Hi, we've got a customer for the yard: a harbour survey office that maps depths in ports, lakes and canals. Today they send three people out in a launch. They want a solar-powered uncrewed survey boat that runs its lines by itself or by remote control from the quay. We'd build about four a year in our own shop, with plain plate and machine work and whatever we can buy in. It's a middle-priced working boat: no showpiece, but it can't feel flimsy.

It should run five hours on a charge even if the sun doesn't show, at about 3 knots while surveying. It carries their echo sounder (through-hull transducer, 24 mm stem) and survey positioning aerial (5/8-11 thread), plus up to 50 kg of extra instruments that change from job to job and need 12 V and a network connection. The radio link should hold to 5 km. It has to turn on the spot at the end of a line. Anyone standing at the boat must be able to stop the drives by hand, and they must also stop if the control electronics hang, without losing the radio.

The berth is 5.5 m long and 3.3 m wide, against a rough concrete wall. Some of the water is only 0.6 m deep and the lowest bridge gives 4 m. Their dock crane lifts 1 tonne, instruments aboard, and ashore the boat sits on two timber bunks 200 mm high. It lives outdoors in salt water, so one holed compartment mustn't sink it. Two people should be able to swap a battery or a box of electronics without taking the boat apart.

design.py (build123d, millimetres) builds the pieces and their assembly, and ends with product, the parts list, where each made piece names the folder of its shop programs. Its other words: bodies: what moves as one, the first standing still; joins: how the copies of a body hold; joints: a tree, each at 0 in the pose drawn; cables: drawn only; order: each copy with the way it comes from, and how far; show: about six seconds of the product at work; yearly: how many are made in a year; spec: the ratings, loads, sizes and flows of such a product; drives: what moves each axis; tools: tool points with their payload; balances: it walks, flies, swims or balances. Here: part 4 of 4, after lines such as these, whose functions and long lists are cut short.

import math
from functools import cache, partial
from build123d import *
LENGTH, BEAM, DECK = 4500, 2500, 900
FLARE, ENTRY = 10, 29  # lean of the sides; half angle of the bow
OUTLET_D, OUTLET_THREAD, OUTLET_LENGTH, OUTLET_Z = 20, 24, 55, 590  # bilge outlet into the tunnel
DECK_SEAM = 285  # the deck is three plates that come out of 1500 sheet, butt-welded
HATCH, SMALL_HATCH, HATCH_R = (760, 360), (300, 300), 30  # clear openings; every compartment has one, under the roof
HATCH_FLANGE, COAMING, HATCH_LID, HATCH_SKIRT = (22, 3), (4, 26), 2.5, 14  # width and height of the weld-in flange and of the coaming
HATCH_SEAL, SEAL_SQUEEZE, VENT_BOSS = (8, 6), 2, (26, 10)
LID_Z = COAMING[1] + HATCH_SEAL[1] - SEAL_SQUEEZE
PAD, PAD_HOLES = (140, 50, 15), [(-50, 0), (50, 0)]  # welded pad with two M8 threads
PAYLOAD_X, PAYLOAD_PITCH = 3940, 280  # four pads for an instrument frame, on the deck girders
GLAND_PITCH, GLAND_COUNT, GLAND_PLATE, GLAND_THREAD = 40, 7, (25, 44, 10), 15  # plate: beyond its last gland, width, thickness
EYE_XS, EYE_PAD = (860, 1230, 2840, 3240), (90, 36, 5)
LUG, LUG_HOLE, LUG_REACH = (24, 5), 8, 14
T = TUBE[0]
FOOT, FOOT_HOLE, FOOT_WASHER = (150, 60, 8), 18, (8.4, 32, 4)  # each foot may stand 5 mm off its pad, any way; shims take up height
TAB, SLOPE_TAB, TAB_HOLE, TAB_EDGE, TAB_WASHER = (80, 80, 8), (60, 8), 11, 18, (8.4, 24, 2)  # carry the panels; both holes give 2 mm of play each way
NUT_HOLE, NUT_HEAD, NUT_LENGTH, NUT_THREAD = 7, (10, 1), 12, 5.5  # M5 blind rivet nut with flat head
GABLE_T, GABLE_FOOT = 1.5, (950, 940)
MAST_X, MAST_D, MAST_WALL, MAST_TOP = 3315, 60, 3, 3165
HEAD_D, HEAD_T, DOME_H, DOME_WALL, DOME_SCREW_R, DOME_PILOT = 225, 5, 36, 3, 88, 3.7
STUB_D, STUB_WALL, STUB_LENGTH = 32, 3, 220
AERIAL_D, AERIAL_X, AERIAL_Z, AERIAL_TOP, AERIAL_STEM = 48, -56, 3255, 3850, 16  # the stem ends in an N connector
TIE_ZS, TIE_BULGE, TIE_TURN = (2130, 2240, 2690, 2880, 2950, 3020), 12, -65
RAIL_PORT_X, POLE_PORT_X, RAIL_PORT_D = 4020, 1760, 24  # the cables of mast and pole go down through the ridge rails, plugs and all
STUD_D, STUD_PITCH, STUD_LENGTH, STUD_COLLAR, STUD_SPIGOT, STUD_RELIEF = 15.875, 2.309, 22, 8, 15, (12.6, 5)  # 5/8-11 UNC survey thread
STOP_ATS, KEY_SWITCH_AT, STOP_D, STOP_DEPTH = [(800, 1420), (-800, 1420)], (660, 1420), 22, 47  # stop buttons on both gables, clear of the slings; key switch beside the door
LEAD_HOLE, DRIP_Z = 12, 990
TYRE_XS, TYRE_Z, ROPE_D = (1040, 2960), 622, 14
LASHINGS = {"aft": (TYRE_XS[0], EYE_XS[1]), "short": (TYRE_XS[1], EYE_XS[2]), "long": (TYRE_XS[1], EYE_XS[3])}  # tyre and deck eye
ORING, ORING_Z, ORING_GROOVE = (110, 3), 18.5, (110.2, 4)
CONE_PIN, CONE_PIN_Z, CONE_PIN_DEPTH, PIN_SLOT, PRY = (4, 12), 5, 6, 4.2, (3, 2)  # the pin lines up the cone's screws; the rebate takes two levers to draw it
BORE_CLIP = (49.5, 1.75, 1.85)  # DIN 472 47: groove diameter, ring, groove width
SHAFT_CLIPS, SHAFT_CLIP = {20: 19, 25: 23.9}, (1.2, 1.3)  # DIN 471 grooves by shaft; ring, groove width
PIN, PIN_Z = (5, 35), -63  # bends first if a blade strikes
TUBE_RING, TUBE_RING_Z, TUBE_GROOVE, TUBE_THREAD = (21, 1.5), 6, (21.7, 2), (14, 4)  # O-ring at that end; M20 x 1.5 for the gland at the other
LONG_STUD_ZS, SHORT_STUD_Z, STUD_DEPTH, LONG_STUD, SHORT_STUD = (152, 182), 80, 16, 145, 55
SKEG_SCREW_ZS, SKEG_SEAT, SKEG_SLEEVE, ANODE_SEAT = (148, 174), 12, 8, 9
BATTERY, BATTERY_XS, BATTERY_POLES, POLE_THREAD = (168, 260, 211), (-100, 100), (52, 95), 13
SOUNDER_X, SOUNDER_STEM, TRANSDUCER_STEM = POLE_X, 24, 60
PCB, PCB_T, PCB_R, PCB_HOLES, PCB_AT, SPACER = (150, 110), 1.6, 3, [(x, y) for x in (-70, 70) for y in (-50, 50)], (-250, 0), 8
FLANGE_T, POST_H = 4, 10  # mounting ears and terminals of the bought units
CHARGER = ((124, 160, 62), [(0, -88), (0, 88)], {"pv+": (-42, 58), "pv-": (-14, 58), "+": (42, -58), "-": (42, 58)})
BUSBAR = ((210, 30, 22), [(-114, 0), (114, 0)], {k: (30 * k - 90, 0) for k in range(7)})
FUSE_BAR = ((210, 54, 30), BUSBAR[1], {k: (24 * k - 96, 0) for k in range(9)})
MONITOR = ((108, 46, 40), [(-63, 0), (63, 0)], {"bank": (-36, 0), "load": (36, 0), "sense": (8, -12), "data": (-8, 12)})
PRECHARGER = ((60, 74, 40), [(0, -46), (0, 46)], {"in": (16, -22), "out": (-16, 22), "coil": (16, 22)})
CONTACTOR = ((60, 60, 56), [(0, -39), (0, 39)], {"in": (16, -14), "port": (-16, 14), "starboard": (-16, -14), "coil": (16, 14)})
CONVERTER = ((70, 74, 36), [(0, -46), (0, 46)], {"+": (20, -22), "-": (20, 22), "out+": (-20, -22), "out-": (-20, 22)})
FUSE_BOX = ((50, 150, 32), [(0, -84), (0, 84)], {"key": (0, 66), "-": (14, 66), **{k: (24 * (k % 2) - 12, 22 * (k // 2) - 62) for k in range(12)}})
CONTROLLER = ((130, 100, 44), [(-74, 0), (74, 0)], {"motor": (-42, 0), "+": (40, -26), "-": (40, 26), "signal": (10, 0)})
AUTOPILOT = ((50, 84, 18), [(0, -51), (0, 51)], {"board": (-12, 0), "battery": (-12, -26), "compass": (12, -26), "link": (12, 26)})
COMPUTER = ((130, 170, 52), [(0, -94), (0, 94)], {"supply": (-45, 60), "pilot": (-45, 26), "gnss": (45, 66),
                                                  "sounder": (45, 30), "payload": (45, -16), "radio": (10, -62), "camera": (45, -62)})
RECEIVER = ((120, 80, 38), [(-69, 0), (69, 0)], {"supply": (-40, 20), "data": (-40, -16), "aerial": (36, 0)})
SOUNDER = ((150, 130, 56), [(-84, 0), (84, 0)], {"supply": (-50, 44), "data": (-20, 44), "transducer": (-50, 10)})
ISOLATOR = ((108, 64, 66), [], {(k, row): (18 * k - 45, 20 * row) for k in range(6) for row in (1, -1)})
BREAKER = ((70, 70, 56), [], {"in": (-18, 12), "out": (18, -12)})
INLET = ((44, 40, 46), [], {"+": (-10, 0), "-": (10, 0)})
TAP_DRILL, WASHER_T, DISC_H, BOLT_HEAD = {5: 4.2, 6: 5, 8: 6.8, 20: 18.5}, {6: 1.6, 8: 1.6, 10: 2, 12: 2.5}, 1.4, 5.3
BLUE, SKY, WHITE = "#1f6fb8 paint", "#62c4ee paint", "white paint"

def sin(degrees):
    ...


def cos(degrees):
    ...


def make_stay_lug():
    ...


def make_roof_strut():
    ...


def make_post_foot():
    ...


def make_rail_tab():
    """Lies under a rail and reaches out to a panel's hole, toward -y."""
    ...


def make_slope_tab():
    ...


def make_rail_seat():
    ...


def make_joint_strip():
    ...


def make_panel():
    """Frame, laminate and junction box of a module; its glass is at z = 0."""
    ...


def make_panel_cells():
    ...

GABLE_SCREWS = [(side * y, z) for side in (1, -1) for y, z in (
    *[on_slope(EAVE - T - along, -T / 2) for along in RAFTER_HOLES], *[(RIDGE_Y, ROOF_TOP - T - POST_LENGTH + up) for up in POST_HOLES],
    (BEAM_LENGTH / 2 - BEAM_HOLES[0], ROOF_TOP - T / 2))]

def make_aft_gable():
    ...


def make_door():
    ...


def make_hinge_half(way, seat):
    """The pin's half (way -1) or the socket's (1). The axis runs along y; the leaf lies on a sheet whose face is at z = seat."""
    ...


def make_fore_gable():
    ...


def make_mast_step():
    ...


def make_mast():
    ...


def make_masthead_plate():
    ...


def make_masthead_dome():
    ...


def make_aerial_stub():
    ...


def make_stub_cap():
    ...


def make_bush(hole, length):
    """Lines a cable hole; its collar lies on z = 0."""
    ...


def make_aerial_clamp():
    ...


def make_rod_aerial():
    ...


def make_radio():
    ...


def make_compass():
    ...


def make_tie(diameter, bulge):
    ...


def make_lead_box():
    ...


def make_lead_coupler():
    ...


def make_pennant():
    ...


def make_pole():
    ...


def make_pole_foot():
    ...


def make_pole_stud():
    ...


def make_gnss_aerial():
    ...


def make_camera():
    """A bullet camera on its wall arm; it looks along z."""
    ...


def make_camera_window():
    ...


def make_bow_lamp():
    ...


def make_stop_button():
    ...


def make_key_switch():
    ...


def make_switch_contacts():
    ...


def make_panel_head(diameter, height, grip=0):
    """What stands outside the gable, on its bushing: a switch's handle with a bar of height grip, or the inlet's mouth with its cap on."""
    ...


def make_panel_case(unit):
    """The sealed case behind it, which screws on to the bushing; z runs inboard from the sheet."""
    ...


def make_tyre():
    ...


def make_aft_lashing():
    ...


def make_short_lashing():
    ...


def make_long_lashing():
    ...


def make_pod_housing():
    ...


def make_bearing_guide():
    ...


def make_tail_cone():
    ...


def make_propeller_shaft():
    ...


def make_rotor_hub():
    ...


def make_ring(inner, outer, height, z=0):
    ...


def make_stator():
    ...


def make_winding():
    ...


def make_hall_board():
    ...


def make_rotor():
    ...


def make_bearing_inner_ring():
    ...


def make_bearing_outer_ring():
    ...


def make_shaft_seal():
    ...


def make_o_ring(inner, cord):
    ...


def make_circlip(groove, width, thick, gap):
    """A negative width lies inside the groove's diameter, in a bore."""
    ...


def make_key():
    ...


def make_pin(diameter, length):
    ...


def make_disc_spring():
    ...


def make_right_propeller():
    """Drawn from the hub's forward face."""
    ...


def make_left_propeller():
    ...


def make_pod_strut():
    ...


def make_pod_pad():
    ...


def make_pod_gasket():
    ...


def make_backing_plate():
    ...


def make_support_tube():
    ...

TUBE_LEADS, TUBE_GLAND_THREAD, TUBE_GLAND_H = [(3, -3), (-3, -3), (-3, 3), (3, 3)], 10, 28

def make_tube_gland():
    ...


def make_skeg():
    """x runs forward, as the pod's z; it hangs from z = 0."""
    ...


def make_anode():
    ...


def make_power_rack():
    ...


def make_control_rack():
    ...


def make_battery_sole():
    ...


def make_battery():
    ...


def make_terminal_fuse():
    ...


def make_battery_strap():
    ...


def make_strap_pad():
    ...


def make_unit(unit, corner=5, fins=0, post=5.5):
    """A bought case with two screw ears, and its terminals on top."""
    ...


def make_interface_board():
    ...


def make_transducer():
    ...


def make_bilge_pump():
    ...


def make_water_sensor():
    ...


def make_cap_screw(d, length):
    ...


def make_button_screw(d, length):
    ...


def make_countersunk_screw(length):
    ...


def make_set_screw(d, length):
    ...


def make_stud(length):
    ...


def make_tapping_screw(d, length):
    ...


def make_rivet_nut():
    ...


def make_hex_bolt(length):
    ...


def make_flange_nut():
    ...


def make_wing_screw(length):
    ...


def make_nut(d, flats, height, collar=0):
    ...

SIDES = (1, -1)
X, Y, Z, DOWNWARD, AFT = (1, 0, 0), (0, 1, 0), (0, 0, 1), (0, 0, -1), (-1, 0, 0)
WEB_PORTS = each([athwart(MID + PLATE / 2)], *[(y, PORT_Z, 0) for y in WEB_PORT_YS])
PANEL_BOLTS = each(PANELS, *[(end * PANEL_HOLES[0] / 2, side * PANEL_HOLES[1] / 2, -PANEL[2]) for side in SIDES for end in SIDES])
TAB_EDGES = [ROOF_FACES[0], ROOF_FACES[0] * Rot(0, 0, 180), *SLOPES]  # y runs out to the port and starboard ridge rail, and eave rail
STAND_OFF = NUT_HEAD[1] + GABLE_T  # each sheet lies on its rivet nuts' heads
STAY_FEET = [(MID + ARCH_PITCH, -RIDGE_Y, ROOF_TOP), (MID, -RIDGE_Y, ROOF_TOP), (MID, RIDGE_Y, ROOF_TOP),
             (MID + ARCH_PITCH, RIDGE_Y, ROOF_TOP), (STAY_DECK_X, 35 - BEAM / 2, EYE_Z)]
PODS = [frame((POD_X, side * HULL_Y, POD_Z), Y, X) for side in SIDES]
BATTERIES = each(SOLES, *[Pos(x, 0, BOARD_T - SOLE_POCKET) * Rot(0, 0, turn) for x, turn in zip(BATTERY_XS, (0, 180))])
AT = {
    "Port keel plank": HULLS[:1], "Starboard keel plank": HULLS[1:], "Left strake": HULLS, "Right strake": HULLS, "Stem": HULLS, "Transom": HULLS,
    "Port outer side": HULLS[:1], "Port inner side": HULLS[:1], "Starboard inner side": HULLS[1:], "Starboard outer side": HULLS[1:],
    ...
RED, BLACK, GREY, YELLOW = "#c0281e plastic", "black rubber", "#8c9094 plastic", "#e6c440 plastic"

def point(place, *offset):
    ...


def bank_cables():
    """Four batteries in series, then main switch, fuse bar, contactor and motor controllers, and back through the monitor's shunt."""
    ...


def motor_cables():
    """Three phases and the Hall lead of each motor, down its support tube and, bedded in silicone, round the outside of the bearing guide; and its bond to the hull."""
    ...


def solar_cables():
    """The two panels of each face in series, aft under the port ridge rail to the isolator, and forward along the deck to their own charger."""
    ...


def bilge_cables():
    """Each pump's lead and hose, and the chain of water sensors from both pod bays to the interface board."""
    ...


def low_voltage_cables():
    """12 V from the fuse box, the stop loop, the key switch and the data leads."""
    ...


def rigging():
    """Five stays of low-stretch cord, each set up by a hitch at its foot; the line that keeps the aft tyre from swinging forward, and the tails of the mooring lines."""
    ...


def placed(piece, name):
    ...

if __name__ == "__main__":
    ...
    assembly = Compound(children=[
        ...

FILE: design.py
        *placed(make_post_foot(), "Post foot"),  # Post foot
        *placed(make_ring(*FOOT_WASHER), "Foot washer"),  # Foot washer
        *placed(make_hex_bolt(25), "Foot bolt"),  # Foot bolt
        *placed(make_roof_strut(), "Roof strut"),  # Roof strut
        *placed(make_rail_tab(), "Rail tab"),  # Rail tab
        *placed(make_slope_tab(), "Slope tab"),  # Slope tab
        *placed(make_rail_seat(), "Rail seat"),  # Rail seat
        *placed(make_stay_lug(), "Roof lug"),  # Roof lug
        *placed(make_panel(), "Solar panel"),  # Solar panel
        *placed(make_panel_cells(), "Solar cells"),  # Solar cells
        *placed(make_ring(*TAB_WASHER), "Panel washer"),  # Panel washer
        *placed(make_hex_bolt(25), "Panel bolt"),  # Panel bolt
        *placed(make_flange_nut(), "Panel nut"),  # Panel nut
        *placed(make_joint_strip(), "Joint strip"),  # Joint strip
        *placed(make_aft_gable(), "Aft gable"),  # Aft gable
        *placed(make_fore_gable(), "Fore gable"),  # Fore gable
        *placed(make_rivet_nut(), "Gable nut"),  # Gable nut
        *placed(make_rivet_nut(), "Fitting nut"),  # Fitting nut
        *placed(make_door(), "Door"),  # Door
        *placed(make_rivet_nut(), "Door nut"),  # Door nut
        *placed(make_wing_screw(16), "Door screw"),  # Door screw
        *placed(make_hinge_half(-1, 0), "Hinge pin"),  # Hinge pin
        *placed(make_hinge_half(1, STAND_OFF), "Hinge socket"),  # Hinge socket
        *placed(make_button_screw(5, 16), "Gable screw"),  # Gable screw
        *placed(make_camera(), "Camera"),  # Camera
        *placed(make_camera_window(), "Camera window"),  # Camera window
        *placed(make_bow_lamp(), "Bow lamp"),  # Bow lamp
        *placed(make_button_screw(5, 20), "Fitting screw"),  # Fitting screw
        *placed(make_stop_button(), "Stop button"),  # Stop button
        *placed(make_switch_contacts(), "Stop contacts"),  # Stop contacts
        *placed(make_key_switch(), "Key switch"),  # Key switch
        *placed(make_switch_contacts(), "Key contacts"),  # Key contacts
        *placed(make_panel_head(64, 12, 22), "Breaker handle"),  # Breaker handle
        *placed(make_panel_case(BREAKER), "Breaker"),  # Breaker
        *placed(make_panel_head(56, 12, 18), "Isolator handle"),  # Isolator handle
        *placed(make_panel_case(ISOLATOR), "Solar isolator"),  # Solar isolator
        *placed(make_panel_head(42, 28), "Inlet mouth"),  # Inlet mouth
        *placed(make_panel_case(INLET), "Charging inlet"),  # Charging inlet
        *placed(make_mast_step(), "Mast step"),  # Mast step
        *placed(make_cap_screw(8, 30), "Step screw"),  # Step screw
        *placed(make_set_screw(8, 10), "Mast set screw"),  # Mast set screw
        *placed(make_mast(), "Mast"),  # Mast
        *placed(make_stay_lug(), "Mast lug"),  # Mast lug
        *placed(make_bush(LUG_HOLE, LUG[1]), "Lug bush"),  # Lug bush
        *placed(make_masthead_plate(), "Masthead plate"),  # Masthead plate
        *placed(make_aerial_stub(), "Aerial stub"),  # Aerial stub
        *placed(make_masthead_dome(), "Masthead dome"),  # Masthead dome
        *placed(make_compass(), "Compass"),  # Compass
        *placed(make_tapping_screw(4.8, 16), "Dome screw"),  # Dome screw
        *placed(make_aerial_clamp(), "Aerial clamp"),  # Aerial clamp
        *placed(make_stub_cap(), "Stub cap"),  # Stub cap
        *placed(make_bush(LEAD_HOLE, HEAD_T), "Masthead bush"),  # Masthead bush
        *placed(make_bush(RAIL_PORT_D, T), "Rail bush"),  # Rail bush
        *placed(make_lead_box(), "Lead box"),  # Lead box
        *placed(make_lead_coupler(), "Lead coupler"),  # Lead coupler
        *placed(make_bush(LEAD_HOLE, GABLE_T), "Gable bush"),  # Gable bush
        *placed(make_set_screw(6, 10), "Clamp set screw"),  # Clamp set screw
        *placed(make_rod_aerial(), "Rod aerial"),  # Rod aerial
        *placed(make_radio(), "Radio"),  # Radio
        *placed(make_tie(MAST_D, TIE_BULGE), "Mast tie"),  # Mast tie
        *placed(make_pennant(), "Pennant"),  # Pennant
        *placed(make_pole_foot(), "Pole foot"),  # Pole foot
        *placed(make_hex_bolt(25), "Pole bolt"),  # Pole bolt
        *placed(make_pole(), "Pole"),  # Pole
        *placed(make_pole_stud(), "Pole stud"),  # Pole stud
        *placed(make_gnss_aerial(), "Positioning aerial"),  # Positioning aerial
        *placed(make_tie(STUB_D, TIE_BULGE / 2), "Pole tie"),  # Pole tie
        *placed(make_tyre(), "Tyre"),  # Tyre
        *placed(make_aft_lashing(), "Aft lashing"),  # Aft lashing
        *placed(make_short_lashing(), "Short lashing"),  # Short lashing
        *placed(make_long_lashing(), "Long lashing"),  # Long lashing
        *placed(make_pod_housing(), "Pod housing"),  # Pod housing
        *placed(make_bearing_guide(), "Bearing guide"),  # Bearing guide
        *placed(make_tail_cone(), "Tail cone"),  # Tail cone
        *placed(make_pin(*CONE_PIN), "Cone pin"),  # Cone pin
        *placed(make_propeller_shaft(), "Propeller shaft"),  # Propeller shaft
        *placed(make_rotor_hub(), "Rotor hub"),  # Rotor hub
        *placed(make_stator(), "Stator"),  # Stator
        *placed(make_winding(), "Winding"),  # Winding
        *placed(make_hall_board(), "Hall board"),  # Hall board
        *placed(make_rotor(), "Rotor"),  # Rotor
        *placed(make_key(), "Key"),  # Key
        *placed(make_bearing_inner_ring(), "Bearing inner ring"),  # Bearing inner ring
        *placed(make_bearing_outer_ring(), "Bearing outer ring"),  # Bearing outer ring
        *placed(make_circlip(BORE_CLIP[0], -4.4, BORE_CLIP[1], 8), "Bore circlip"),  # Bore circlip
        *placed(make_circlip(SHAFT_CLIPS[20], 2.6, SHAFT_CLIP[0], 2), "Bearing circlip"),  # Bearing circlip
        *placed(make_circlip(SHAFT_CLIPS[25], 3, SHAFT_CLIP[0], 2), "Hub circlip"),  # Hub circlip
        *placed(make_shaft_seal(), "Shaft seal"),  # Shaft seal
        *placed(make_o_ring(*ORING), "O-ring"),  # O-ring
        *placed(make_countersunk_screw(16), "Tail screw"),  # Tail screw
        *placed(make_ring(13, 24, WASHER_T[12]), "Thrust washer"),  # Thrust washer
        *placed(make_pin(*PIN), "Drive pin"),  # Drive pin
        *placed(make_left_propeller(), "Left propeller"),  # Left propeller
        *placed(make_right_propeller(), "Right propeller"),  # Right propeller
        *placed(make_ring(10.5, 20, WASHER_T[10]), "Propeller washer"),  # Propeller washer
        *placed(make_disc_spring(), "Disc spring"),  # Disc spring
        *placed(make_nut(10, 16, 8.4, 3), "Propeller nut"),  # Propeller nut
        *placed(make_anode(), "Anode"),  # Anode
        *placed(make_cap_screw(8, 25), "Anode screw"),  # Anode screw
        *placed(make_skeg(), "Skeg"),  # Skeg
        *placed(make_ring(6.4, SKEG_SLEEVE, SKEG_SEAT), "Skeg sleeve"),  # Skeg sleeve
        *placed(make_ring(6.4, 12, WASHER_T[6]), "Skeg washer"),  # Skeg washer
        *placed(make_cap_screw(6, 25), "Skeg screw"),  # Skeg screw
        *placed(make_pod_strut(), "Pod strut"),  # Pod strut
        *placed(make_support_tube(), "Support tube"),  # Support tube
        *placed(make_o_ring(*TUBE_RING), "Tube O-ring"),  # Tube O-ring
        *placed(make_tube_gland(), "Tube gland"),  # Tube gland
        *placed(make_pod_pad(), "Pod pad"),  # Pod pad
        *placed(make_pod_gasket(), "Pod gasket"),  # Pod gasket
        *placed(make_backing_plate(), "Backing plate"),  # Backing plate
        *placed(make_stud(LONG_STUD), "Long stud"),  # Long stud
        *placed(make_stud(SHORT_STUD), "Short stud"),  # Short stud
        *placed(make_ring(8.4, 16, WASHER_T[8]), "Pod washer"),  # Pod washer
        *placed(make_nut(8, 13, 6.8, 2.4), "Pod nut"),  # Pod nut
        *placed(make_battery_sole(), "Battery sole"),  # Battery sole
        *placed(make_battery(), "Battery"),  # Battery
        *placed(make_terminal_fuse(), "Terminal fuse"),  # Terminal fuse
        *placed(make_hex_bolt(12), "Terminal bolt"),  # Terminal bolt
        *placed(make_battery_strap(), "Battery strap"),  # Battery strap
        *placed(make_strap_pad(), "Strap pad"),  # Strap pad
        *placed(make_tapping_screw(4.8, 16), "Strap screw"),  # Strap screw
        *placed(make_power_rack(), "Power rack"),  # Power rack
        *placed(make_control_rack(), "Control rack"),  # Control rack
        *placed(make_button_screw(5, 20), "Rack screw"),  # Rack screw
        *placed(make_unit(CHARGER, fins=5), "Solar charger"),  # Solar charger
        *placed(make_unit(MONITOR), "Battery monitor"),  # Battery monitor
        *placed(make_unit(FUSE_BAR), "Fuse bar"),  # Fuse bar
        *placed(make_unit(BUSBAR), "Busbar"),  # Busbar
        *placed(make_unit(PRECHARGER), "Precharge unit"),  # Precharge unit
        *placed(make_unit(CONTACTOR, corner=20), "Contactor"),  # Contactor
        *placed(make_unit(CONVERTER, fins=3), "Converter"),  # Converter
        *placed(make_unit(FUSE_BOX), "Fuse box"),  # Fuse box
        *placed(make_tapping_screw(4.8, 19), "Power unit screw"),  # Power unit screw
        *placed(make_unit(AUTOPILOT), "Autopilot"),  # Autopilot
        *placed(make_unit(COMPUTER, fins=5), "Computer"),  # Computer
        *placed(make_unit(RECEIVER), "Positioning receiver"),  # Positioning receiver
        *placed(make_unit(SOUNDER), "Echo sounder"),  # Echo sounder
        *placed(make_tapping_screw(4.8, 19), "Control unit screw"),  # Control unit screw
        *placed(make_interface_board(), "Interface board"),  # Interface board
        *placed(make_ring(3.2, 6, SPACER), "Board spacer"),  # Board spacer
        *placed(make_tapping_screw(2.9, 22), "Board screw"),  # Board screw
        *placed(make_unit(CONTROLLER, fins=4, post=7), "Motor controller"),  # Motor controller
        *placed(make_button_screw(5, 10), "Controller screw"),  # Controller screw
        *placed(make_bilge_pump(), "Bilge pump"),  # Bilge pump
        *placed(make_hex_bolt(20), "Pump bolt"),  # Pump bolt
        *placed(make_water_sensor(), "Water sensor"),  # Water sensor
        *placed(make_transducer(), "Transducer"),  # Transducer
        *placed(make_nut(SOUNDER_STEM, 36, 12), "Transducer nut"),  # Transducer nut
    ])


# ---------------------------------------------------------------- The product

SHEET, SECTION, BAR, STAINLESS, GREY_ANODISE = "aluminium 5052-H32", "aluminium 6063-T6", "aluminium 6061-T6", "stainless steel 316", "#3a3d40 anodised"


def made(material, finish, *names, folder=None):
    return {name: {"folder": folder or name.lower().replace(" ", "_"), "material": material, "finish": finish} for name in names}


def standard(size, *names):
    return {name: {"bought": size, "finish": "stainless steel"} for name in names}


def unit(sold_as, material, finish, grams, *threads, **more):
    return {"bought": sold_as, "material": material, "finish": finish, "grams": grams, **({"threads": list(threads)} if threads else {}), **more}


def thread(male, diameter, pitch, start, end, at=(0, 0)):
    return {"male": male, "d": diameter, "pitch": pitch, "from": [*at, start], "to": [*at, end]}


def hatch(name, size, frame_grams, seal_grams, lid_grams):
    sold_as = f"weld-in aluminium deck hatch {size[0]} x {size[1]}, hinged lid with two dogs and a vent boss, EPDM sponge seal"
    return {f"{name} frame": unit(sold_as, SHEET, BLUE, frame_grams), f"{name} seal": unit(sold_as, "foam", BLACK, seal_grams),
            f"{name} lid": unit(sold_as, SHEET, BLUE, lid_grams, thread(False, 16, 1.5, LID_Z + HATCH_LID, LID_Z + HATCH_LID - VENT_BOSS[1]))}


def panel_unit(sold_as, head, case, colour, head_grams, case_grams):
    return {head: unit(sold_as, "pa6", colour, head_grams, thread(True, STOP_D, 1.5, -13, -0.5)),
            case: unit(sold_as, "pa6", "grey plastic", case_grams, thread(False, STOP_D, 1.5, 0, 13 - GABLE_T))}


MODULE = "solar module, 72 cells, 37 V 330 W, 1956 x 992 x 40"
MOTOR = "frameless torque motor 115 x 50, bore 72, 8.2 N m, Hall sensors, wound for 1200 rpm at 48 V"
STOP_UNIT, CAMERA_UNIT = "marine emergency stop button 22 mm, IP67, twist release, 2 NC", "network bullet camera on wall arm, IP67, 48 V 5 W over Ethernet"
KEY_UNIT = "marine key switch 22 mm, IP67, 2 positions, maintained, 1 NO"
BREAKER_UNIT = "panel-mount main switch and hand-reset circuit breaker 58 V 100 A, IP67, lockable handle"
ISOLATOR_UNIT = "panel-mount DC isolator switch, six poles, 250 V 16 A, IP66, lockable handle"
INLET_UNIT, HINGE_UNIT = "two-pole charging inlet 60 V 25 A with screw cap, IP68", "aluminium weld-on lift-off hinge 14 x 80, stainless pin"
BEARING_UNIT, ROPE = "deep-groove ball bearing 6204-2RS, 20 x 47 x 14", f"polypropylene rope {ROPE_D} mm"

PIECES = {
    **made(SHEET, WHITE, "Port keel plank", "Starboard keel plank", "Left strake", "Right strake", "Port outer side",
           "Port inner side", "Starboard inner side", "Starboard outer side",
           "Stem", "Transom", "Aft bulkhead", "Main bulkhead", "Bow bulkhead", "Pod floor", "Deck beam", "Stringer", "Controller shelf",
           "Wet deck", "Bridge web", "Aft web", "Cable web", "Tunnel girder", "Ramp girder", "Deck girder", "Bridge beam", "Keel bar", "Joint strip", "Masthead plate"),
    **made(SHEET, BLUE, "Deck", "Side deck", "Gland plate", "Aft gland plate", "Eye pad", "Bollard pad", "Lifting lug", "Aft gable", "Door", "Fore gable"),
    **made(SHEET, BLUE, "Post pad", "Payload pad", folder="pad"), **made(SHEET, WHITE, "Pump pad", "Anode pad", folder="pad"),
    **made(SHEET, SKY, "Post foot", "Rail tab", "Rail seat"), **made(SHEET, "#e3c43a paint", "Pole foot"),
    **made(SHEET, BLUE, "Mast lug", folder="stay_lug"), **made(SHEET, SKY, "Roof lug", folder="stay_lug"),
    **made(SHEET, GREY_ANODISE, "Pod pad", "Backing plate"), **made(SHEET, "aluminium", "Battery strap", "Aerial clamp"),
    **made(SECTION, WHITE, "Sole bearer", "Rack bearer"), **made(BAR, WHITE, "Top beam", "Aerial stub"),
    **made(SECTION, BLUE, "Port gunwale", "Starboard gunwale", "Stern gunwale", "Bow gunwale"), **made(BAR, BLUE, "Mast"),
    **made(SHEET, BLUE, "Deck eye"),
    **made(BAR, SKY, "Port ridge rail", "Starboard ridge rail", "Eave rail", "Camera beam", "Rafter", "Post", "Roof strut", "Slope tab"),
    **made(BAR, "#e3c43a paint", "Pole"), **made(SECTION, "aluminium", "Support tube"),
    **made(BAR, "black paint", "Bollard"), **made(BAR, "#b8324a paint", "Mast step"),
    **made(BAR, "aluminium", "Rotor hub", "Bearing guide"), **made(BAR, "#e3c43a paint", "Pole stud"),
    **made(BAR, GREY_ANODISE, "Pod housing", "Tail cone", "Pod strut"), **made(STAINLESS, "stainless steel", "Propeller shaft"),
    **made("PA12", "black plastic", "Left propeller", "Right propeller", "Skeg"), **made("PA12", "white plastic", "Masthead dome"),
    **made("rubber EPDM", BLACK, "Pod gasket"), **made("fabric", "#c8504a plastic", "Pennant"),

    **made("foam", BLACK, "Strap pad"),  # closed-cell EPDM sponge
    **made("foam", "#e8dcae plastic", "Buoyancy block"),
    **made("plywood", "plywood", "Battery sole", "Power rack", "Control rack"), **made("FR4", "green", "Interface board"),

    # All are stainless; screws and studs without a locknut go in with medium threadlocker, but for the door's wing screws and the terminal bolts
    **standard("ISO7380 M5x10", "Controller screw"), **standard("ISO4017 M8x12", "Terminal bolt"),
    **standard("ISO4017 M8x20", "Pump bolt"), **standard("ISO4017 M8x25", "Foot bolt", "Panel bolt", "Pole bolt"),
    **standard("ISO7040 M8", "Pod nut"), **standard("ISO7040 M10", "Propeller nut"), **standard("ISO10642 M5x16", "Tail screw"),
    **standard("ISO4762 M8x30", "Step screw"), **standard("ISO4762 M8x25", "Anode screw", "Hull anode screw"), **standard("ISO4762 M6x25", "Skeg screw"),
    **standard("ISO4026 M8x10", "Mast set screw"), **standard("ISO4026 M6x10", "Clamp set screw"), **standard("ISO2338 5x35", "Drive pin"),
    **standard("ISO7380 M5x16", "Gable screw"), **standard("ISO7380 M5x20", "Fitting screw", "Rack screw"),
    **standard("TAPPING 4.8x16", "Dome screw", "Strap screw"), **standard("TAPPING 4.8x19", "Power unit screw", "Control unit screw"),
    **standard("TAPPING 2.9x22", "Board screw"), **standard("ISO2338 4x12", "Cone pin"),
    **standard(f"ROD M8x{LONG_STUD}", "Long stud"), **standard(f"ROD M8x{SHORT_STUD}", "Short stud"),
    **standard("ISO7089 M6", "Skeg washer"), **standard("ISO7089 M8", "Pod washer"), **standard("ISO7089 M10", "Propeller washer"),
    **standard("ISO7089 M12", "Thrust washer"),
    "Bearing inner ring": unit(BEARING_UNIT, "bearing steel", "steel", 30), "Bearing outer ring": unit(BEARING_UNIT, "bearing steel", "steel", 76),
    "O-ring": {"bought": "ORING 110x3"}, "Tube O-ring": {"bought": "ORING 21x1.5"},
    "Panel nut": unit("serrated flange nut M8, DIN 6923, stainless A4", STAINLESS, "stainless steel", 8, thread(False, 8, 1.25, 0, 8)),
    "Panel washer": unit("large washer ISO7093 M8, 24 x 2, stainless A4", STAINLESS, "stainless steel", 6.3),
    "Foot washer": unit("thick washer M8, 32 x 4, stainless A4", STAINLESS, "stainless steel", 24),
    "Door screw": unit("captive wing screw M5 x 16, DIN 316, stainless A4", STAINLESS, "stainless steel", 10, thread(True, 5, 0.8, 0, -16)),
    "Hinge pin": unit(HINGE_UNIT, SHEET, BLUE, 26), "Hinge socket": unit(HINGE_UNIT, SHEET, BLUE, 21),
    **hatch("Hatch", HATCH, 970, 30, 2420), **hatch("Small hatch", SMALL_HATCH, 530, 16, 1000),
    **{name: unit("blind rivet nut M5, flat head, sheet 0.5-3, stainless A4", STAINLESS, "stainless steel",
                  2, thread(False, 5, 0.8, NUT_THREAD - NUT_LENGTH, -NUT_LENGTH))
       for name in ("Gable nut", "Fitting nut", "Door nut")},
    "Key": unit("parallel key DIN6885 A 8 x 7 x 32, steel C45", "steel C45", "bright steel", 13),
    "Bore circlip": unit("bore circlip DIN 472 47 x 1.75, groove 49.5 x 1.85", "spring steel", "blackened steel", 6.5),
    "Bearing circlip": unit("shaft circlip DIN 471 20 x 1.2, groove 19 x 1.3", "spring steel", "blackened steel", 1.3),
    "Hub circlip": unit("shaft circlip DIN 471 25 x 1.2, groove 23.9 x 1.3", "spring steel", "blackened steel", 1.9),
    "Disc spring": unit("disc spring DIN 2093 A, 20 x 10.2 x 1.1, 1520 N, stainless", "stainless spring steel 301", "stainless steel", 2),
    "Shaft seal": unit("rotary shaft seal 17 x 30 x 7, type A, nbr, stainless spring", "rubber", BLACK, 7.4),
    "Stator": unit(MOTOR, "laminated silicon steel", "steel", 1097), "Winding": unit(MOTOR, "copper, potted", "copper", 370),
    "Rotor": unit(MOTOR, "steel ring with neodymium magnets", "nickel", 683), "Hall board": unit(MOTOR, "glass-epoxy board", "green", 5),
    "Anode": unit("zinc nose anode 56 mm, for an M8 screw", "zinc", "zinc", 190),
    "Hull anode": unit("zinc hull anode 160 x 60 x 30, two holes at 100 for M8 screws", "zinc", "zinc", 1750),
    "Tube gland": unit("cable gland M20 x 1.5 with an insert for four leads of 4.5 mm, nylon, IP68", "pa6",
                       "light grey plastic", 12, thread(True, 20, 1.5, 0, -TUBE_GLAND_THREAD)),
    "Payload socket": unit("capped deck socket M16 x 1.5, 12 V 5 A and Ethernet, IP68", "pa6", "black plastic", 20, thread(True, 16, 1.5, 0, -GLAND_THREAD)),
    "Lead box": unit("self-adhesive junction box for a CAN lead, IP67", "ASA", "white plastic", 40),
    "Lead coupler": unit("in-line Ethernet coupler in a self-adhesive clip, IP68", "pa6", "black plastic", 45),
    "Gland": unit("marine cable gland M16 x 1.5 with long thread, for 4 to 8 mm, nylon, IP68", "pa6",
                  "light grey plastic", 7, thread(True, 16, 1.5, 0, -GLAND_THREAD)),
    "Breather": unit("screw-in membrane vent M16 x 1.5, IP68", "pa6", "black plastic", 4, thread(True, 16, 1.5, 0, -VENT_BOSS[1])),
    "Grommet": unit("rubber grommet for a 40 mm hole, 40 x 32, 2.5 mm panel", "rubber", BLACK, 7),
    "Skeg sleeve": unit("stainless spacer sleeve 6.4 x 8 x 12", "stainless steel 316", "stainless steel", 1.7),
    "Stub cap": unit("end plug for 32 x 3 round tube", "ASA", "white plastic", 4),
    **{name: unit(f"collared cable bush, nylon, for a {hole} mm hole, trimmed to length", "pa6", "black plastic", grams)
       for name, hole, grams in (("Lug bush", LUG_HOLE, 0.5), ("Masthead bush", LEAD_HOLE, 0.7), ("Gable bush", LEAD_HOLE, 0.5), ("Rail bush", RAIL_PORT_D, 6))},
    "Board spacer": unit("round spacer M3 x 8, bore 3.2, outside 6, nylon", "pa6", "white plastic", 0.2),
    "Mast tie": unit("outdoor cable tie 7.6 x 280, UV-stabilised nylon", "pa66", "white plastic", 4.3),
    "Pole tie": unit("outdoor cable tie 7.6 x 150, UV-stabilised nylon", "pa66", "white plastic", 2.4),
    "Solar panel": unit(MODULE, "aluminium and toughened glass", "#d4dae6 paint", 21000), "Solar cells": unit(MODULE, "silicon", "#3c4c88 plastic", 900),
    "Tyre": unit("used car tyre 175/70 R14", "rubber", BLACK, 7000),
    "Aft lashing": unit(f"{ROPE}, 3 m", "polypropylene rope", "#e0a850 plastic", 270),
    "Short lashing": unit(f"{ROPE}, 2.8 m", "polypropylene rope", "#e0a850 plastic", 250),
    "Long lashing": unit(f"{ROPE}, 1.8 m", "polypropylene rope", YELLOW, 160), "Mooring line": unit(f"{ROPE}, 4 m", "polypropylene rope", YELLOW, 360),
    "Rod aerial": unit("omnidirectional rod aerial 2.4 GHz 10 dBi, aluminium base sleeve, N plug", "glass fibre", "white plastic", 600,
                       thread(True, AERIAL_STEM, 1.058, MAST_TOP - AERIAL_Z, MAST_TOP - AERIAL_Z - 10)),
    "Radio": unit("outdoor broadband radio 2.4 GHz, N socket, 48 V 7 W over Ethernet", "ASA", "white plastic", 180, thread(False, AERIAL_STEM, 1.058, 0, -10)),
    "Compass": unit("electronic compass module, CAN, 5 V 0.05 A", "ABS", "black plastic", 30),
    "Positioning aerial": unit("survey GNSS aerial, 5/8-11 UNC, TNC socket, 5 V 0.05 A", "ASA", "white plastic", 550, thread(False, STUD_D, STUD_PITCH, 0, STUD_LENGTH + 2)),
    "Camera": unit(CAMERA_UNIT, "aluminium", WHITE, 900), "Camera window": unit(CAMERA_UNIT, "glass", "#14181c plastic", 40),
    "Bow lamp": unit("LED deck lamp 12 V 10 W, IP67", "polycarbonate", "white plastic", 450),
    "Stop button": unit(STOP_UNIT, "pa6", "red plastic", 28, thread(True, STOP_D, 1.5, -13, -0.5)),
    "Stop contacts": unit(STOP_UNIT, "pa6", "grey plastic", 32, thread(False, STOP_D, 1.5, -GABLE_T, -13)),
    "Key switch": unit(KEY_UNIT, "pa6", "black plastic", 36, thread(True, STOP_D, 1.5, -13, -0.5)),
    "Key contacts": unit(KEY_UNIT, "pa6", "grey plastic", 23, thread(False, STOP_D, 1.5, -GABLE_T, -13)),
    "Battery": unit("lithium iron phosphate battery 12.8 V 80 Ah, 100 A, for four in series, with protection board, thermistor and terminal covers",
                    "ABS", "#2a2f36 plastic", 9500,
                    *[thread(False, 8, 1.25, BATTERY[2] + POST_H, BATTERY[2] + POST_H - POLE_THREAD, (BATTERY_POLES[0], sign * BATTERY_POLES[1])) for sign in SIDES]),
    "Terminal fuse": unit("battery terminal fuse 58 V 125 A in its covered holder, for an M8 bolt", "tinned copper on nylon", "#c0281e plastic", 75),
    "Solar charger": unit("MPPT solar charger, 150 V in, 48 V 20 A out", "aluminium", "#2a6fc0 paint", 1250),
    **panel_unit(BREAKER_UNIT, "Breaker handle", "Breaker", "red plastic", 50, 260),
    **panel_unit(ISOLATOR_UNIT, "Isolator handle", "Solar isolator", "red plastic", 40, 420),
    **panel_unit(INLET_UNIT, "Inlet mouth", "Charging inlet", "black plastic", 45, 70),
    "Fuse bar": unit("covered eight-way fuse bar 58 V 150 A, with fuses of 60, 10, 5, 1 and four of 25 A", "tinned copper on nylon", "black plastic", 480),
    "Busbar": unit("covered busbar 150 A, seven M6 studs", "tinned copper on nylon", "black plastic", 280),
    "Battery monitor": unit("battery monitor with 300 A shunt, 60 V, state of charge over isolated CAN", "manganin on nylon", "#2a6fc0 plastic", 290),
    "Precharge unit": unit("precharge unit 60 V: relay with 12 V 0.05 A coil, 22 ohm 50 W resistor, fused sense taps on both sides", "aluminium", "black anodised", 180),
    "Contactor": unit("sealed contactor 48 V 150 A, normally open, coil 12 V 0.3 A", "pa6", "black plastic", 430),
    "Converter": unit("DC converter 48 V to 12 V 20 A, fused, IP67", "aluminium", "aluminium", 330),
    "Fuse box": unit("blade fuse box with negative bus, 32 V 30 A, eleven ways of 5 A, seven of them behind its relay", "pa6", "#40444a plastic", 230),
    "Motor controller": unit("brushless motor controller 48 V 30 A, 60 A peak, Hall inputs, isolated throttle, enable and status lines, potted",
                             "aluminium", "black anodised", 800),
    "Autopilot": unit("autopilot with motion sensor, 5 V 0.5 A", "ABS", "#e07a1e plastic", 70),
    "Computer": unit("fanless computer 12 V 25 W with two powered Ethernet ports", "aluminium", "black anodised", 1400),
    "Positioning receiver": unit("RTK GNSS receiver 12 V 3 W", "aluminium", "#d8b020 paint", 400),
    "Echo sounder": unit("single-beam survey echo sounder 200 kHz, 12 V 8 W", "aluminium", "#5a6068 paint", 1000),
    "Transducer": unit("through-hull transducer 200 kHz, M24 x 1.5 stem", "polyurethane", "black plastic",
                       450, thread(True, SOUNDER_STEM, 1.5, 0, TRANSDUCER_STEM)),
    "Transducer nut": unit("nylon hull nut M24 x 1.5", "pa6", "black plastic", 9, thread(False, SOUNDER_STEM, 1.5, 0, 12)),
    "Bilge outlet": unit("nylon skin fitting M20 x 1.5 with non-return flap and a tail for 19 mm hose", "pa6",
                         "white plastic", 16, thread(True, OUTLET_D, 1.5, 0, -OUTLET_THREAD)),
    "Outlet nut": unit("nylon hull nut M20 x 1.5", "pa6", "white plastic", 6, thread(False, OUTLET_D, 1.5, 0, 10)),
    "Bilge pump": unit("automatic bilge pump with float switch, 12 V 2.5 A, 30 l/min", "ABS", "#c0281e plastic", 380),
    "Water sensor": unit("self-adhesive bilge water sensor 12 V 0.01 A, two probes, open collector, potted", "ABS", "#e6c440 plastic", 30),
}


def named(name, part=0, of=1):
    """The copies of a piece, or one of so many equal parts of them."""
    count = len(AT[name]) // of
    return [f"{name}-{k + 1}" for k in range(part * count, (part + 1) * count)]


def joined(how, name, *others, part=0, of=1):
    """Each copy of a piece to the nearest copy of each other piece; or to a copy that is named."""
    def nearest(place, other):
        return other if other not in AT else min(zip(named(other), AT[other]), key=lambda pair: (pair[1].position - place.position).length)[0]
    places = dict(zip(named(name), AT[name]))
    return [[copy, nearest(places[copy], other), how] for copy in named(name, part, of) for other in others]


def fit(name, way, travel, part=0, of=1, **more):
    """Steps that bring the copies of a piece in against a way of their own; those that share it go in together."""
    places, steps = dict(zip(named(name), AT[name])), {}
    for copy in named(name, part, of):
        moves = [[round(v, 4) for v in point(places[copy], *move) - places[copy].position] for move in (way if isinstance(way, list) else [way])]
        steps.setdefault(str(moves), {"put": [], **({"path": moves} if isinstance(way, list) else {"from": moves[0], "travel": travel}),
                                      **more})["put"].append(copy)
    return list(steps.values())


def singly(name, way, travel=0):
    return [step for k in range(len(AT[name])) for step in fit(name, way, travel, k, len(AT[name]))]


def start(name, part=0, of=1):
    return [{"put": named(name, part, of)}]


def tied(name):
    return [{"put": [copy], "in_place": "tied"} for copy in named(name)]


def group(name, steps, way, travel=0):
    """Built aside, then brought in against a way, or along a list of moves."""
    return [{"group": name, "steps": steps}, {"put": [f"@{name}"], **({"from": list(way), "travel": travel} if travel else {"path": way})}]


SIDE_NAMES, WEBS = ("Port", "Starboard"), ("Bridge web", "Aft web", "Cable web")
DECK_FITTINGS = ("Hatch frame", "Small hatch frame", "Post pad", "Payload pad", "Gland plate", "Aft gland plate", "Lifting lug", "Eye pad", "Bollard pad")


def on_deck_plates(name):
    """Each copy of a piece is welded to the deck plate that it stands on."""
    return [[copy, "Deck-1" if abs(place.position.Y) < DECK_SEAM else f"Side deck-{1 + (place.position.Y < 0)}", "weld"] for copy, place in zip(named(name), AT[name])]


def hull_joins(k):
    """TIG and MIG seams of one hull, and of the bridge and deck to it."""
    plank, outer, inner = [f"{SIDE_NAMES[k]} {name}-1" for name in ("keel plank", "outer side", "inner side")]
    left, right = (outer, inner)[::SIDES[k]]
    strakes, half = [f"{hand} strake-{k + 1}" for hand in ("Left", "Right")], {"part": k, "of": 2}
    under_deck = [copy for name in ("Stem", "Transom", "Aft bulkhead", "Main bulkhead", "Bow bulkhead", "Deck beam") for copy in named(name, **half)]
    seams = [*[(strake, plank) for strake in strakes], (left, strakes[0]), (right, strakes[1]), (inner, "Wet deck-1"), tuple(strakes),
             *[(plate, f"Side deck-{k + 1}") for plate in (outer, inner, *under_deck, "Deck-1", "Wet deck-1", "Bridge web-1", f"{SIDE_NAMES[k]} gunwale-1", "Stern gunwale-1", "Bow gunwale-1")]]
    return [*[[a, b, "weld"] for a, b in seams], *joined("weld", "Stem", outer, inner, *strakes, **half),
            *joined("weld", "Transom", plank, outer, inner, *strakes, **half),
            *[join for name in ("Aft bulkhead", "Main bulkhead") for join in joined("weld", name, plank, outer, inner, *strakes, **half)],
            *joined("weld", "Bow bulkhead", outer, inner, *strakes, **half),
            *joined("weld", "Pod floor", plank, *strakes, **half), *joined("weld", "Deck beam", outer, inner, **half),
            *joined("weld", "Stringer", outer, **half), *joined("weld", "Sole bearer", "Aft bulkhead", f"Main bulkhead-{2 * k + 1}", **half),
            *joined("weld", "Controller shelf", f"Aft bulkhead-{k + 1}", **half), *joined("weld", "Pump pad", plank, **half),
            *joined("weld", "Keel bar", plank, **half), *joined("weld", "Anode pad", "Transom", **half),
            *joined("glue", "Buoyancy block", plank, **half), *[join for name in WEBS for join in joined("weld", name, inner)]]


def roof_joins():
    joins = [*joined("weld", "Top beam", "Port ridge rail", "Starboard ridge rail"),
             *joined("weld", "Camera beam", "Post-3", "Post-6"), *joined("weld", "Post foot", "Post")]
    for k, side in enumerate(SIDE_NAMES):
        half, rail = {"part": k, "of": 2}, f"{side} ridge rail-1"
        joins += [*joined("weld", "Post", rail, **half), *joined("weld", "Rafter", rail, f"Eave rail-{k + 1}", **half), [f"Rail seat-{2 - k}", rail, "weld"]]
    for post, rafter, strut in zip(*[named(name) for name in ("Post", "Rafter", "Roof strut")]):
        joins += [[rafter, post, "weld"], [strut, post, "weld"], [strut, rafter, "weld"]]
    for k, rail in enumerate(("Port ridge rail-1", "Starboard ridge rail-1", *named("Eave rail"))):
        joins += joined("weld", "Rail tab", rail, part=k, of=len(TAB_EDGES))
    joins += joined("weld", "Slope tab", "Rail tab")
    for k, arch in enumerate(("Top beam-2", "Rafter-2", "Rafter-5")):  # each face's middle cross member
        joins += [[f"Joint strip-{n}", other, "glue"] for n in (2 * k + 1, 2 * k + 2) for other in (arch, f"Solar panel-{n}")]
    return [*joins, *[[lug, f"{SIDE_NAMES[y < 0]} ridge rail-1", "weld"] for lug, (_, y, _) in zip(named("Roof lug"), STAY_FEET)]]


GROMMET_WALLS = [*["Port inner side-1"] * 2, *["Starboard inner side-1"] * 2, *named("Aft bulkhead"), *["Cable web-1"] * len(WEB_PORTS), "Aft web-1"]
SENSOR_WALLS = [*["Aft bulkhead-1"] * 2, *["Aft bulkhead-2"] * 2, "Aft web-1"]
JOINS = [
    # Welded with 5356 wire; the thick pads are warmed first
    *hull_joins(0), *hull_joins(1), *roof_joins(),
    *[join for name in (*WEBS, "Rack bearer", "Tunnel girder", "Ramp girder") for join in joined("weld", name, "Wet deck")],
    *joined("weld", "Tunnel girder", "Bridge web-1", "Aft web"), *joined("weld", "Ramp girder", "Bridge web-2"),
    *[join for name in ("Wet deck", *WEBS, "Deck girder", "Bridge beam", "Stern gunwale", "Bow gunwale") for join in joined("weld", name, "Deck")],
    *[join for name in DECK_FITTINGS for join in on_deck_plates(name)],
    *[join for name in ("Stern gunwale", "Bow gunwale") for join in joined("weld", name, "Port gunwale", "Starboard gunwale")],
    *joined("weld", "Bollard", "Bollard pad"), *joined("weld", "Deck eye", "Eye pad"),
    *joined("weld", "Hinge pin", "Aft gable"), *joined("weld", "Hinge socket", "Door"),
    *joined("weld", "Mast lug", "Mast"), *joined("weld", "Masthead plate", "Mast", "Aerial stub"), *joined("weld", "Pole", "Pole foot", "Pole stud"),
    *joined("glue", "Compass", "Masthead plate"), *joined("glue", "Pennant", "Mast"), *joined("tie", "Mast tie", "Mast"), *joined("tie", "Pole tie", "Pole"),
    *joined("linked", "Mooring line", "Bollard"),
    *[[f"{name.title()} lashing-{k + 1}", other, "tie"] for name, (x, eye) in LASHINGS.items() for k in (0, 1)
      for other in (f"Tyre-{2 * k + TYRE_XS.index(x) + 1}", f"Deck eye-{4 * k + EYE_XS.index(eye) + 1}")],
    *[[grommet, wall, "snap"] for grommet, wall in zip(named("Grommet"), GROMMET_WALLS)],
    # Rivet nuts, set with a hand tool after painting
    *[join for k, host in enumerate(4 * ("Rafter", "Rafter", "Post", "Post", "Top beam"))
      for join in joined("crimp", "Gable nut", host, part=k, of=2 * len(GABLE_SCREWS))],
    *joined("crimp", "Fitting nut", "Camera beam"), *joined("crimp", "Door nut", "Aft gable"),
    # Self-adhesive
    *joined("glue", "Strap pad", "Battery strap"), *[[sensor, wall, "glue"] for sensor, wall in zip(named("Water sensor"), SENSOR_WALLS)],
    *joined("glue", "Lead box", "Mast step"), *joined("glue", "Lead coupler", "Starboard ridge rail"),
    # Laminated and sealed by their makers
    *joined("glue", "Solar cells", "Solar panel"), *joined("glue", "Camera window", "Camera"),
    # Bedded in polyurethane sealant
    *[[bush, lug, "glue"] for bush, lug in zip(named("Lug bush"), [*named("Mast lug"), *named("Roof lug")])],
    *joined("glue", "Stub cap", "Aerial stub"), *joined("glue", "Masthead bush", "Masthead plate"), *joined("glue", "Gable bush", "Fore gable"),
    *[join for k, side in enumerate(SIDE_NAMES) for name, host in (("Rail bush", "ridge rail"), ("Bilge outlet", "inner side"))
      for join in joined("glue", name, f"{side} {host}", part=k, of=2)],
    *joined("glue", "Transducer", "Port keel plank"), *joined("glue", "Pod strut", "Pod housing", "Pod pad"), *joined("glue", "Pod gasket", "Pod pad"),
    *[[f"Pod gasket-{k + 1}", f"{side} keel plank-1", "glue"] for k, side in enumerate(SIDE_NAMES)],
    # Bonded with retaining compound
    *joined("glue", "Stator", "Pod housing"), *joined("glue", "Rotor", "Rotor hub"),
    *joined("glue", "Bearing guide", "Pod housing"), *joined("glue", "Support tube", "Pod housing"),
    *joined("snap", "Bearing circlip", "Propeller shaft"), *joined("snap", "Hub circlip", "Propeller shaft"), *joined("snap", "Bore circlip", "Tail cone"),
    # The seals' rubber cases and the m6 pins have their oversize as sold; they are drawn at their holes' size
    *joined("press", "Shaft seal", "Tail cone"), *joined("press", "Bearing inner ring", "Propeller shaft"),
    *joined("press", "Drive pin", "Propeller shaft"), *joined("press", "Cone pin", "Tail cone"),
]


def hull_steps(k):
    half, side = {"part": k, "of": 2}, SIDES[k]
    return [*start(f"{SIDE_NAMES[k]} keel plank"), *fit("Aft bulkhead", Y, 700, **half), *fit("Main bulkhead", Y, 700, **half),
            *fit("Pod floor", Y, 200, **half), {"put": named("Pump pad", **half), "from": list(Z), "travel": 700},
            *fit("Sole bearer", Z, 600, **half), *fit("Controller shelf", AFT, 300, **half),
            *fit("Left strake", (0, 1, -1), 300, **half), *fit("Right strake", (0, -1, -1), 300, **half), *fit("Bow bulkhead", Y, 700, **half),
            *fit(f"{SIDE_NAMES[k]} outer side", (0, side, 0), 300), *fit("Stringer", Y, 200, **half), *fit(f"{SIDE_NAMES[k]} inner side", (0, -side, 0), 300),
            *fit("Deck beam", Y, 100, **half), *fit("Stem", X, 300, **half), *fit("Transom", AFT, 300, **half),
            *fit("Keel bar", Y, 50, **half), *fit("Anode pad", Z, 50, **half)]


def pod_steps(k):
    half = {"part": k, "of": 2}

    def bearing(n, way):
        return [{"put": [f"Bearing {ring} ring-{2 * k + n}" for ring in ("inner", "outer")], "from": [way, 0, 0], "travel": 150}]
    shaft = [*start("Propeller shaft", **half), *bearing(1, -1), *fit("Bearing circlip", DOWNWARD, 130, **half)]
    hub = [*start("Rotor hub", **half), *fit("Rotor", DOWNWARD, 70, **half)]
    tail = [*start("Tail cone", **half), *fit("Shaft seal", DOWNWARD, 80, 2 * k, 4),
            *fit("Shaft seal", DOWNWARD, 80, 2 * k + 1, 4), *group(f"shaft {k + 1}", shaft, X, 170),
            *fit("Bore circlip", Z, 160, **half), *fit("Key", Z, 20, **half), *group(f"hub {k + 1}", hub, X, 130),
            *fit("Hub circlip", Z, 80, **half), *bearing(2, 1), *fit("O-ring", Z, 150, **half), *fit("Cone pin", Z, 20, **half)]
    tube = [*start("Support tube", **half), *fit("Tube O-ring", DOWNWARD, 20, **half)]
    stator = {"put": [copy for name in ("Stator", "Winding", "Hall board") for copy in named(name, **half)], "from": list(AFT), "travel": 110}
    return [*start("Pod housing", **half), *fit("Bearing guide", DOWNWARD, 150, **half), stator,
            *group(f"tail {k + 1}", tail, AFT, 170), *fit("Tail screw", Z, 25, **half),
            *fit("Thrust washer", DOWNWARD, 80, **half), *fit("Drive pin", Z, 40, **half), *fit(f"{('Left', 'Right')[k]} propeller", DOWNWARD, 80),
            *fit("Propeller washer", Z, 30, **half), *fit("Disc spring", Z, 30, **half), *fit("Propeller nut", Z, 30, **half),
            *fit("Anode", Z, 30, **half), *fit("Anode screw", Z, 40, **half), *fit("Skeg", DOWNWARD, 30, **half), *fit("Skeg sleeve", Z, 130, **half),
            *fit("Skeg washer", Z, 130, **half), *fit("Skeg screw", Z, 130, **half),
            *group(f"tube {k + 1}", tube, Z, 30), *fit("Long stud", Z, 30, **half), *fit("Pod strut", Z, 350, **half), *fit("Short stud", Z, 30, **half),
            *fit("Pod pad", Z, 250, **half), *fit("Pod gasket", Z, 250, **half)]


def strap_steps(k, of):
    return group(f"strap {k + 1}", [*start("Battery strap", k, of), *fit("Strap pad", DOWNWARD, 230, k, of)], Z, 500)


def roof_steps():
    return [*start("Port ridge rail"), *fit("Top beam", Z, 100), *fit("Starboard ridge rail", (0, -1, 0), 100), *fit("Post", AFT, 100),
            *fit("Post foot", DOWNWARD, 50), *fit("Camera beam", (0, -1, 0), 100),
            *fit("Rafter", Z, 100), *fit("Eave rail", Y, 100), *fit("Roof strut", Y, 100), *fit("Rail tab", DOWNWARD, 50),
            *fit("Slope tab", X, 50), *fit("Rail seat", Z, 50), *fit("Roof lug", X, 50)]


POWER_NAMES = ("Solar charger", "Fuse bar", "Busbar", "Battery monitor", "Precharge unit", "Contactor", "Converter", "Fuse box")
CONTROL_NAMES = ("Autopilot", "Computer", "Positioning receiver", "Echo sounder")
STOP_STEPS = [[*fit("Stop button", Z, 30, k, 2), *fit("Stop contacts", DOWNWARD, 30, k, 2)] for k in (0, 1)]  # aft and fore gable
GABLE_UNITS = (("Key switch", "Key contacts", DOWNWARD),
               ("Breaker handle", "Breaker", Z), ("Isolator handle", "Solar isolator", Z), ("Inlet mouth", "Charging inlet", Z))
ORDER = [
    *hull_steps(0), *fit("Wet deck", (0, -1, 0), 200), *[step for name in WEBS for step in fit(name, AFT, 800)],
    *fit("Rack bearer", Z, 300), *fit("Tunnel girder", Y, 300), *fit("Ramp girder", Y, 300),
    *group("starboard hull", hull_steps(1), (0, -1, 0), 300), {"put": named("Side deck"), "from": list(Z), "travel": 100},
    *group("bridge deck", [*start("Deck"), *fit("Deck girder", Y, 50), *fit("Bridge beam", Y, 50)], Z, 100),
    *fit("Port gunwale", DOWNWARD, 900), *fit("Starboard gunwale", DOWNWARD, 900), *fit("Stern gunwale", Z, 900), *fit("Bow gunwale", Z, 900),
    *[{"put": named(name), "from": list(Z), "travel": 100} for name in (*DECK_FITTINGS, "Deck eye", "Bollard")],
    *fit("Buoyancy block", Z, 750),  # the hull is painted before this
    *group("port pod", pod_steps(0), DOWNWARD, 250), *group("starboard pod", pod_steps(1), DOWNWARD, 250),
    *fit("Backing plate", Z, 600), *fit("Pod washer", Z, 60), *fit("Pod nut", Z, 60), *fit("Tube gland", Z, 30),
    *fit("Hull anode", Z, 30), *fit("Hull anode screw", Z, 50),
    *fit("Transducer", DOWNWARD, 80), *fit("Transducer nut", Z, 80), *fit("Bilge outlet", Z, 70),
    *[{"put": named("Outlet nut", k, 2), "path": [[0, side * 300 * cos(FLARE), 300 * sin(FLARE)], [0, 0, 400]]} for k, side in enumerate(SIDES)],
    {"put": named("Bilge pump"), "from": list(Z), "travel": 750}, *singly("Pump bolt", Z, 40),
    *singly("Water sensor", [(0, 0, 200), (0, 650, 0)]), *fit("Grommet", Z, 20),
    *fit("Motor controller", Z, 300), *fit("Controller screw", Z, 20),
    *fit("Battery sole", Z, 520), *fit("Rack screw", Z, 30, 0, 2), *fit("Battery", Z, 500),
    *[step for k in range(len(BATTERIES)) for step in strap_steps(k, len(BATTERIES))], *fit("Strap screw", Z, 20),
    *fit("Terminal fuse", Z, 30), *fit("Terminal bolt", Z, 30),
    *group("power rack", [*start("Power rack"), *[step for name in POWER_NAMES for step in fit(name, Z, 80)], *fit("Power unit screw", Z, 20)], Z, 220),
    *group("control rack", [*start("Control rack"), *[step for name in CONTROL_NAMES for step in fit(name, Z, 80)], *fit("Control unit screw", Z, 20),
                            *fit("Board spacer", Z, 20), *fit("Interface board", Z, 80), *fit("Board screw", Z, 30)], Z, 220),
    *fit("Rack screw", Z, 30, 1, 2), *fit("Gland", Z, 30), *fit("Payload socket", Z, 30),
    *group("roof frame", roof_steps(), Z, 200), *singly("Foot washer", Z, 30), *singly("Foot bolt", Z, 30),
    *[step for name in ("Hatch seal", "Small hatch seal", "Hatch lid", "Small hatch lid", "Breather") for step in singly(name, Z, 40)],
    *fit("Gable nut", Z, 20), *fit("Fitting nut", Z, 20), *fit("Rail bush", Z, 50),
    *[{**step, "put": [*step["put"], *[copy.replace("panel", "cells") for copy in step["put"]]]} for step in fit("Solar panel", Z, 80)],
    *singly("Panel washer", Z, 150), *singly("Panel bolt", Z, 150),
    *[step for k in range(len(PANEL_BOLTS)) for step in fit("Panel nut", [(0, 0, 15), (0, -40 * SIDES[k // 2 % 2], 0), (0, 0, -160)], 0, k, len(PANEL_BOLTS))],
    *fit("Joint strip", Z, 30),
    *group("aft gable", [*start("Aft gable"), *fit("Hinge pin", Z, 20), *fit("Door nut", Z, 20), *STOP_STEPS[0],
                         *[step for head, case, way in GABLE_UNITS for step in (*fit(head, Z, 30), *fit(case, way, 30))]],
           [[-40, 0, 0], [0, 0, 30], [-100, 0, 0]]),  # over the lifting lugs
    *group("fore gable", [*start("Fore gable"), *fit("Gable bush", Z, 10), *STOP_STEPS[1]], [[20, 0, 0], [0, 0, 30], [40, 0, 0]]), *fit("Gable screw", Z, 20),
    *group("door", [*start("Door"), *fit("Hinge socket", Z, 20)], [[0, 0, 25], [-40, 0, 0]]), *fit("Door screw", Z, 20),
    {"put": ["Camera-1", "Camera window-1"], "from": list(X), "travel": 50}, *fit("Bow lamp", Z, 50), *fit("Fitting screw", Z, 25),
    *fit("Mast step", Z, 30), *fit("Step screw", Z, 80), *fit("Lead box", Z, 30), *fit("Lead coupler", Z, 30),
    *group("mast", [*start("Mast"), *fit("Mast lug", X, 30), *fit("Masthead plate", Z, 30), *fit("Aerial stub", Z, 30), *fit("Masthead bush", Z, 20),
                    *fit("Compass", Z, 30), *fit("Masthead dome", Z, 240), *fit("Dome screw", Z, 30),
                    *fit("Aerial clamp", Z, 120), *fit("Rod aerial", Z, 260), *fit("Clamp set screw", Z, 15),
                    *fit("Radio", DOWNWARD, 30), *fit("Stub cap", Z, 20)], Z, 80),
    *fit("Mast set screw", Z, 15), *fit("Lug bush", Z, 10), *tied("Mast tie"), *fit("Pennant", (-1, 2, 0), 40),
    *group("pole", [*start("Pole foot"), *fit("Pole", Z, 30), *fit("Pole stud", Z, 30), *fit("Positioning aerial", Z, 40)], Z, 40),
    *fit("Pole bolt", Z, 30), *tied("Pole tie"),
    *fit("Tyre", Z, 100), *[step for name in ("Aft lashing", "Short lashing", "Long lashing", "Mooring line") for step in tied(name)],
]

TURNING = ("Propeller shaft", "Rotor hub", "Rotor", "Key", "Hub circlip", "Bearing circlip", "Bearing inner ring",
           "Thrust washer", "Drive pin", "Propeller washer", "Disc spring", "Propeller nut")
AXES = ("port propeller", "starboard propeller")

product = {
    "name": "Solar survey boat",
    "yearly": 4,
    "balances": True,  # it floats, at about z = 390 amidships; ashore it stands with its keel bars on two bunks
    "pieces": PIECES,
    "bodies": {"boat": ["Deck-1"], **{axis: [f"{hand} propeller-1", *[copy for name in TURNING for copy in named(name, k, 2)]]
                                      for k, (axis, hand) in enumerate(zip(AXES, ("Left", "Right")))}},
    "joins": JOINS,
    # The propellers turn outward; a positive angle drives ahead. Surge and yaw come of their thrust and have no joint
    "joints": [{"name": axis, "type": "hinge", "on": "boat", "moves": axis, "at": list(pod.position), "axis": [-side, 0, 0]}
               for axis, pod, side in zip(AXES, PODS, SIDES)],
    "drives": [{"joint": axis, "by": [f"Stator-{k + 1}", f"Rotor-{k + 1}"], "rated": 8.2, "peak": 16, "speed": 7200} for k, axis in enumerate(AXES)],
    "tools": [{"on": "Payload pad-1", "at": [PAYLOAD_X, 0, DECK + PAD[2]], "payload_kg": 50}],
    # Solar, 74 V 9 A (92 V open, 106 V at -10 C) from each of three strings: 4 mm2 through the isolator and the port glands to that string's 150 V charger,
    # then by a 25 A fuse to the bank. Ashore, a 58 V 20 A charger feeds the inlet on the aft gable, behind a 25 A fuse of its own.
    # Bank, 51.2 V 100 A from four batteries in series, with a 125 A fuse on the plus pole of each hull's pair: 16 mm2 through the breaker to the fuse bar,
    # and back from the busbar through the monitor's shunt. Breaker and isolator, turned by hand on the aft gable, make the boat dead.
    # Drives, 51.2 V 2 x 22 A (2 x 45 A for seconds) behind a 60 A fuse and the contactor: 10 mm2 to each motor controller;
    # three 4 mm2 phases and the Hall lead go down each support tube. Each pod is bonded to its hull, and so to the transom's anode.
    # Precharge, 2.3 A at most behind a 5 A fuse: the board switches 22 ohm across the contactor, and closes that once the drives' bus is at 90 % of the bank.
    # Service, 12 V 20 A from the converter, itself behind a 10 A fuse, by two 4 mm2 cores to the fuse box: from there twin leads to the four bilge pumps, which are always on,
    # and to interface board, computer, receiver, echo sounder, lamp and payload socket, which the key switch turns on through the box's relay.
    # Logic, 5 V 1 A from the interface board: autopilot, and through it the compass. Radio and camera take 48 V over Ethernet from the computer.
    # Stop: 12 V runs through the four stop buttons and the board's watchdog relay to the precharge relay, the contactor's coil and both controllers' enable lines;
    # any one of them cuts both drives in two ways, and the radio stays on. A bus that stays up with the coil off is a welded contact: the board reports it and won't arm.
    # Signals: throttle and status of each controller pass the board to and from the autopilot, and so does the alarm of the five water sensors.
    # At the board the port controller's signal lead has an A-coded M12 plug and the starboard one's a B-coded plug, so they can't be swapped.
    # The monitor gives the autopilot volts, amps and charge: it turns for home at 30 % and stops the drives at 10 %, which keeps radio and pumps for some hours.
    # The aerial's coax goes to the receiver, the transducer's lead to the sounder.
    "cables": [*bank_cables(), *motor_cables(), *solar_cables(), *bilge_cables(), *low_voltage_cables(), *rigging()],
    "order": ORDER,
    "show": [{"move": dict(zip(AXES, turned)), "seconds": 1.5, "steady": True} for turned in ((1440, 1440), (2520, 360), (3960, 1800), (3240, 1080))],
    "spec": {"size": [LENGTH, None, AERIAL_TOP], "grams": 624000,
             "volts": 51.2, "watts": 600, "run_hours": 5,
             "loads": [*[{"on": f"{hand} propeller-1", "newtons": 365, "way": list(X)} for hand in ("Left", "Right")],
                       *[{"joint": axis, "newton_metres": 8.2} for axis in AXES]]},
}
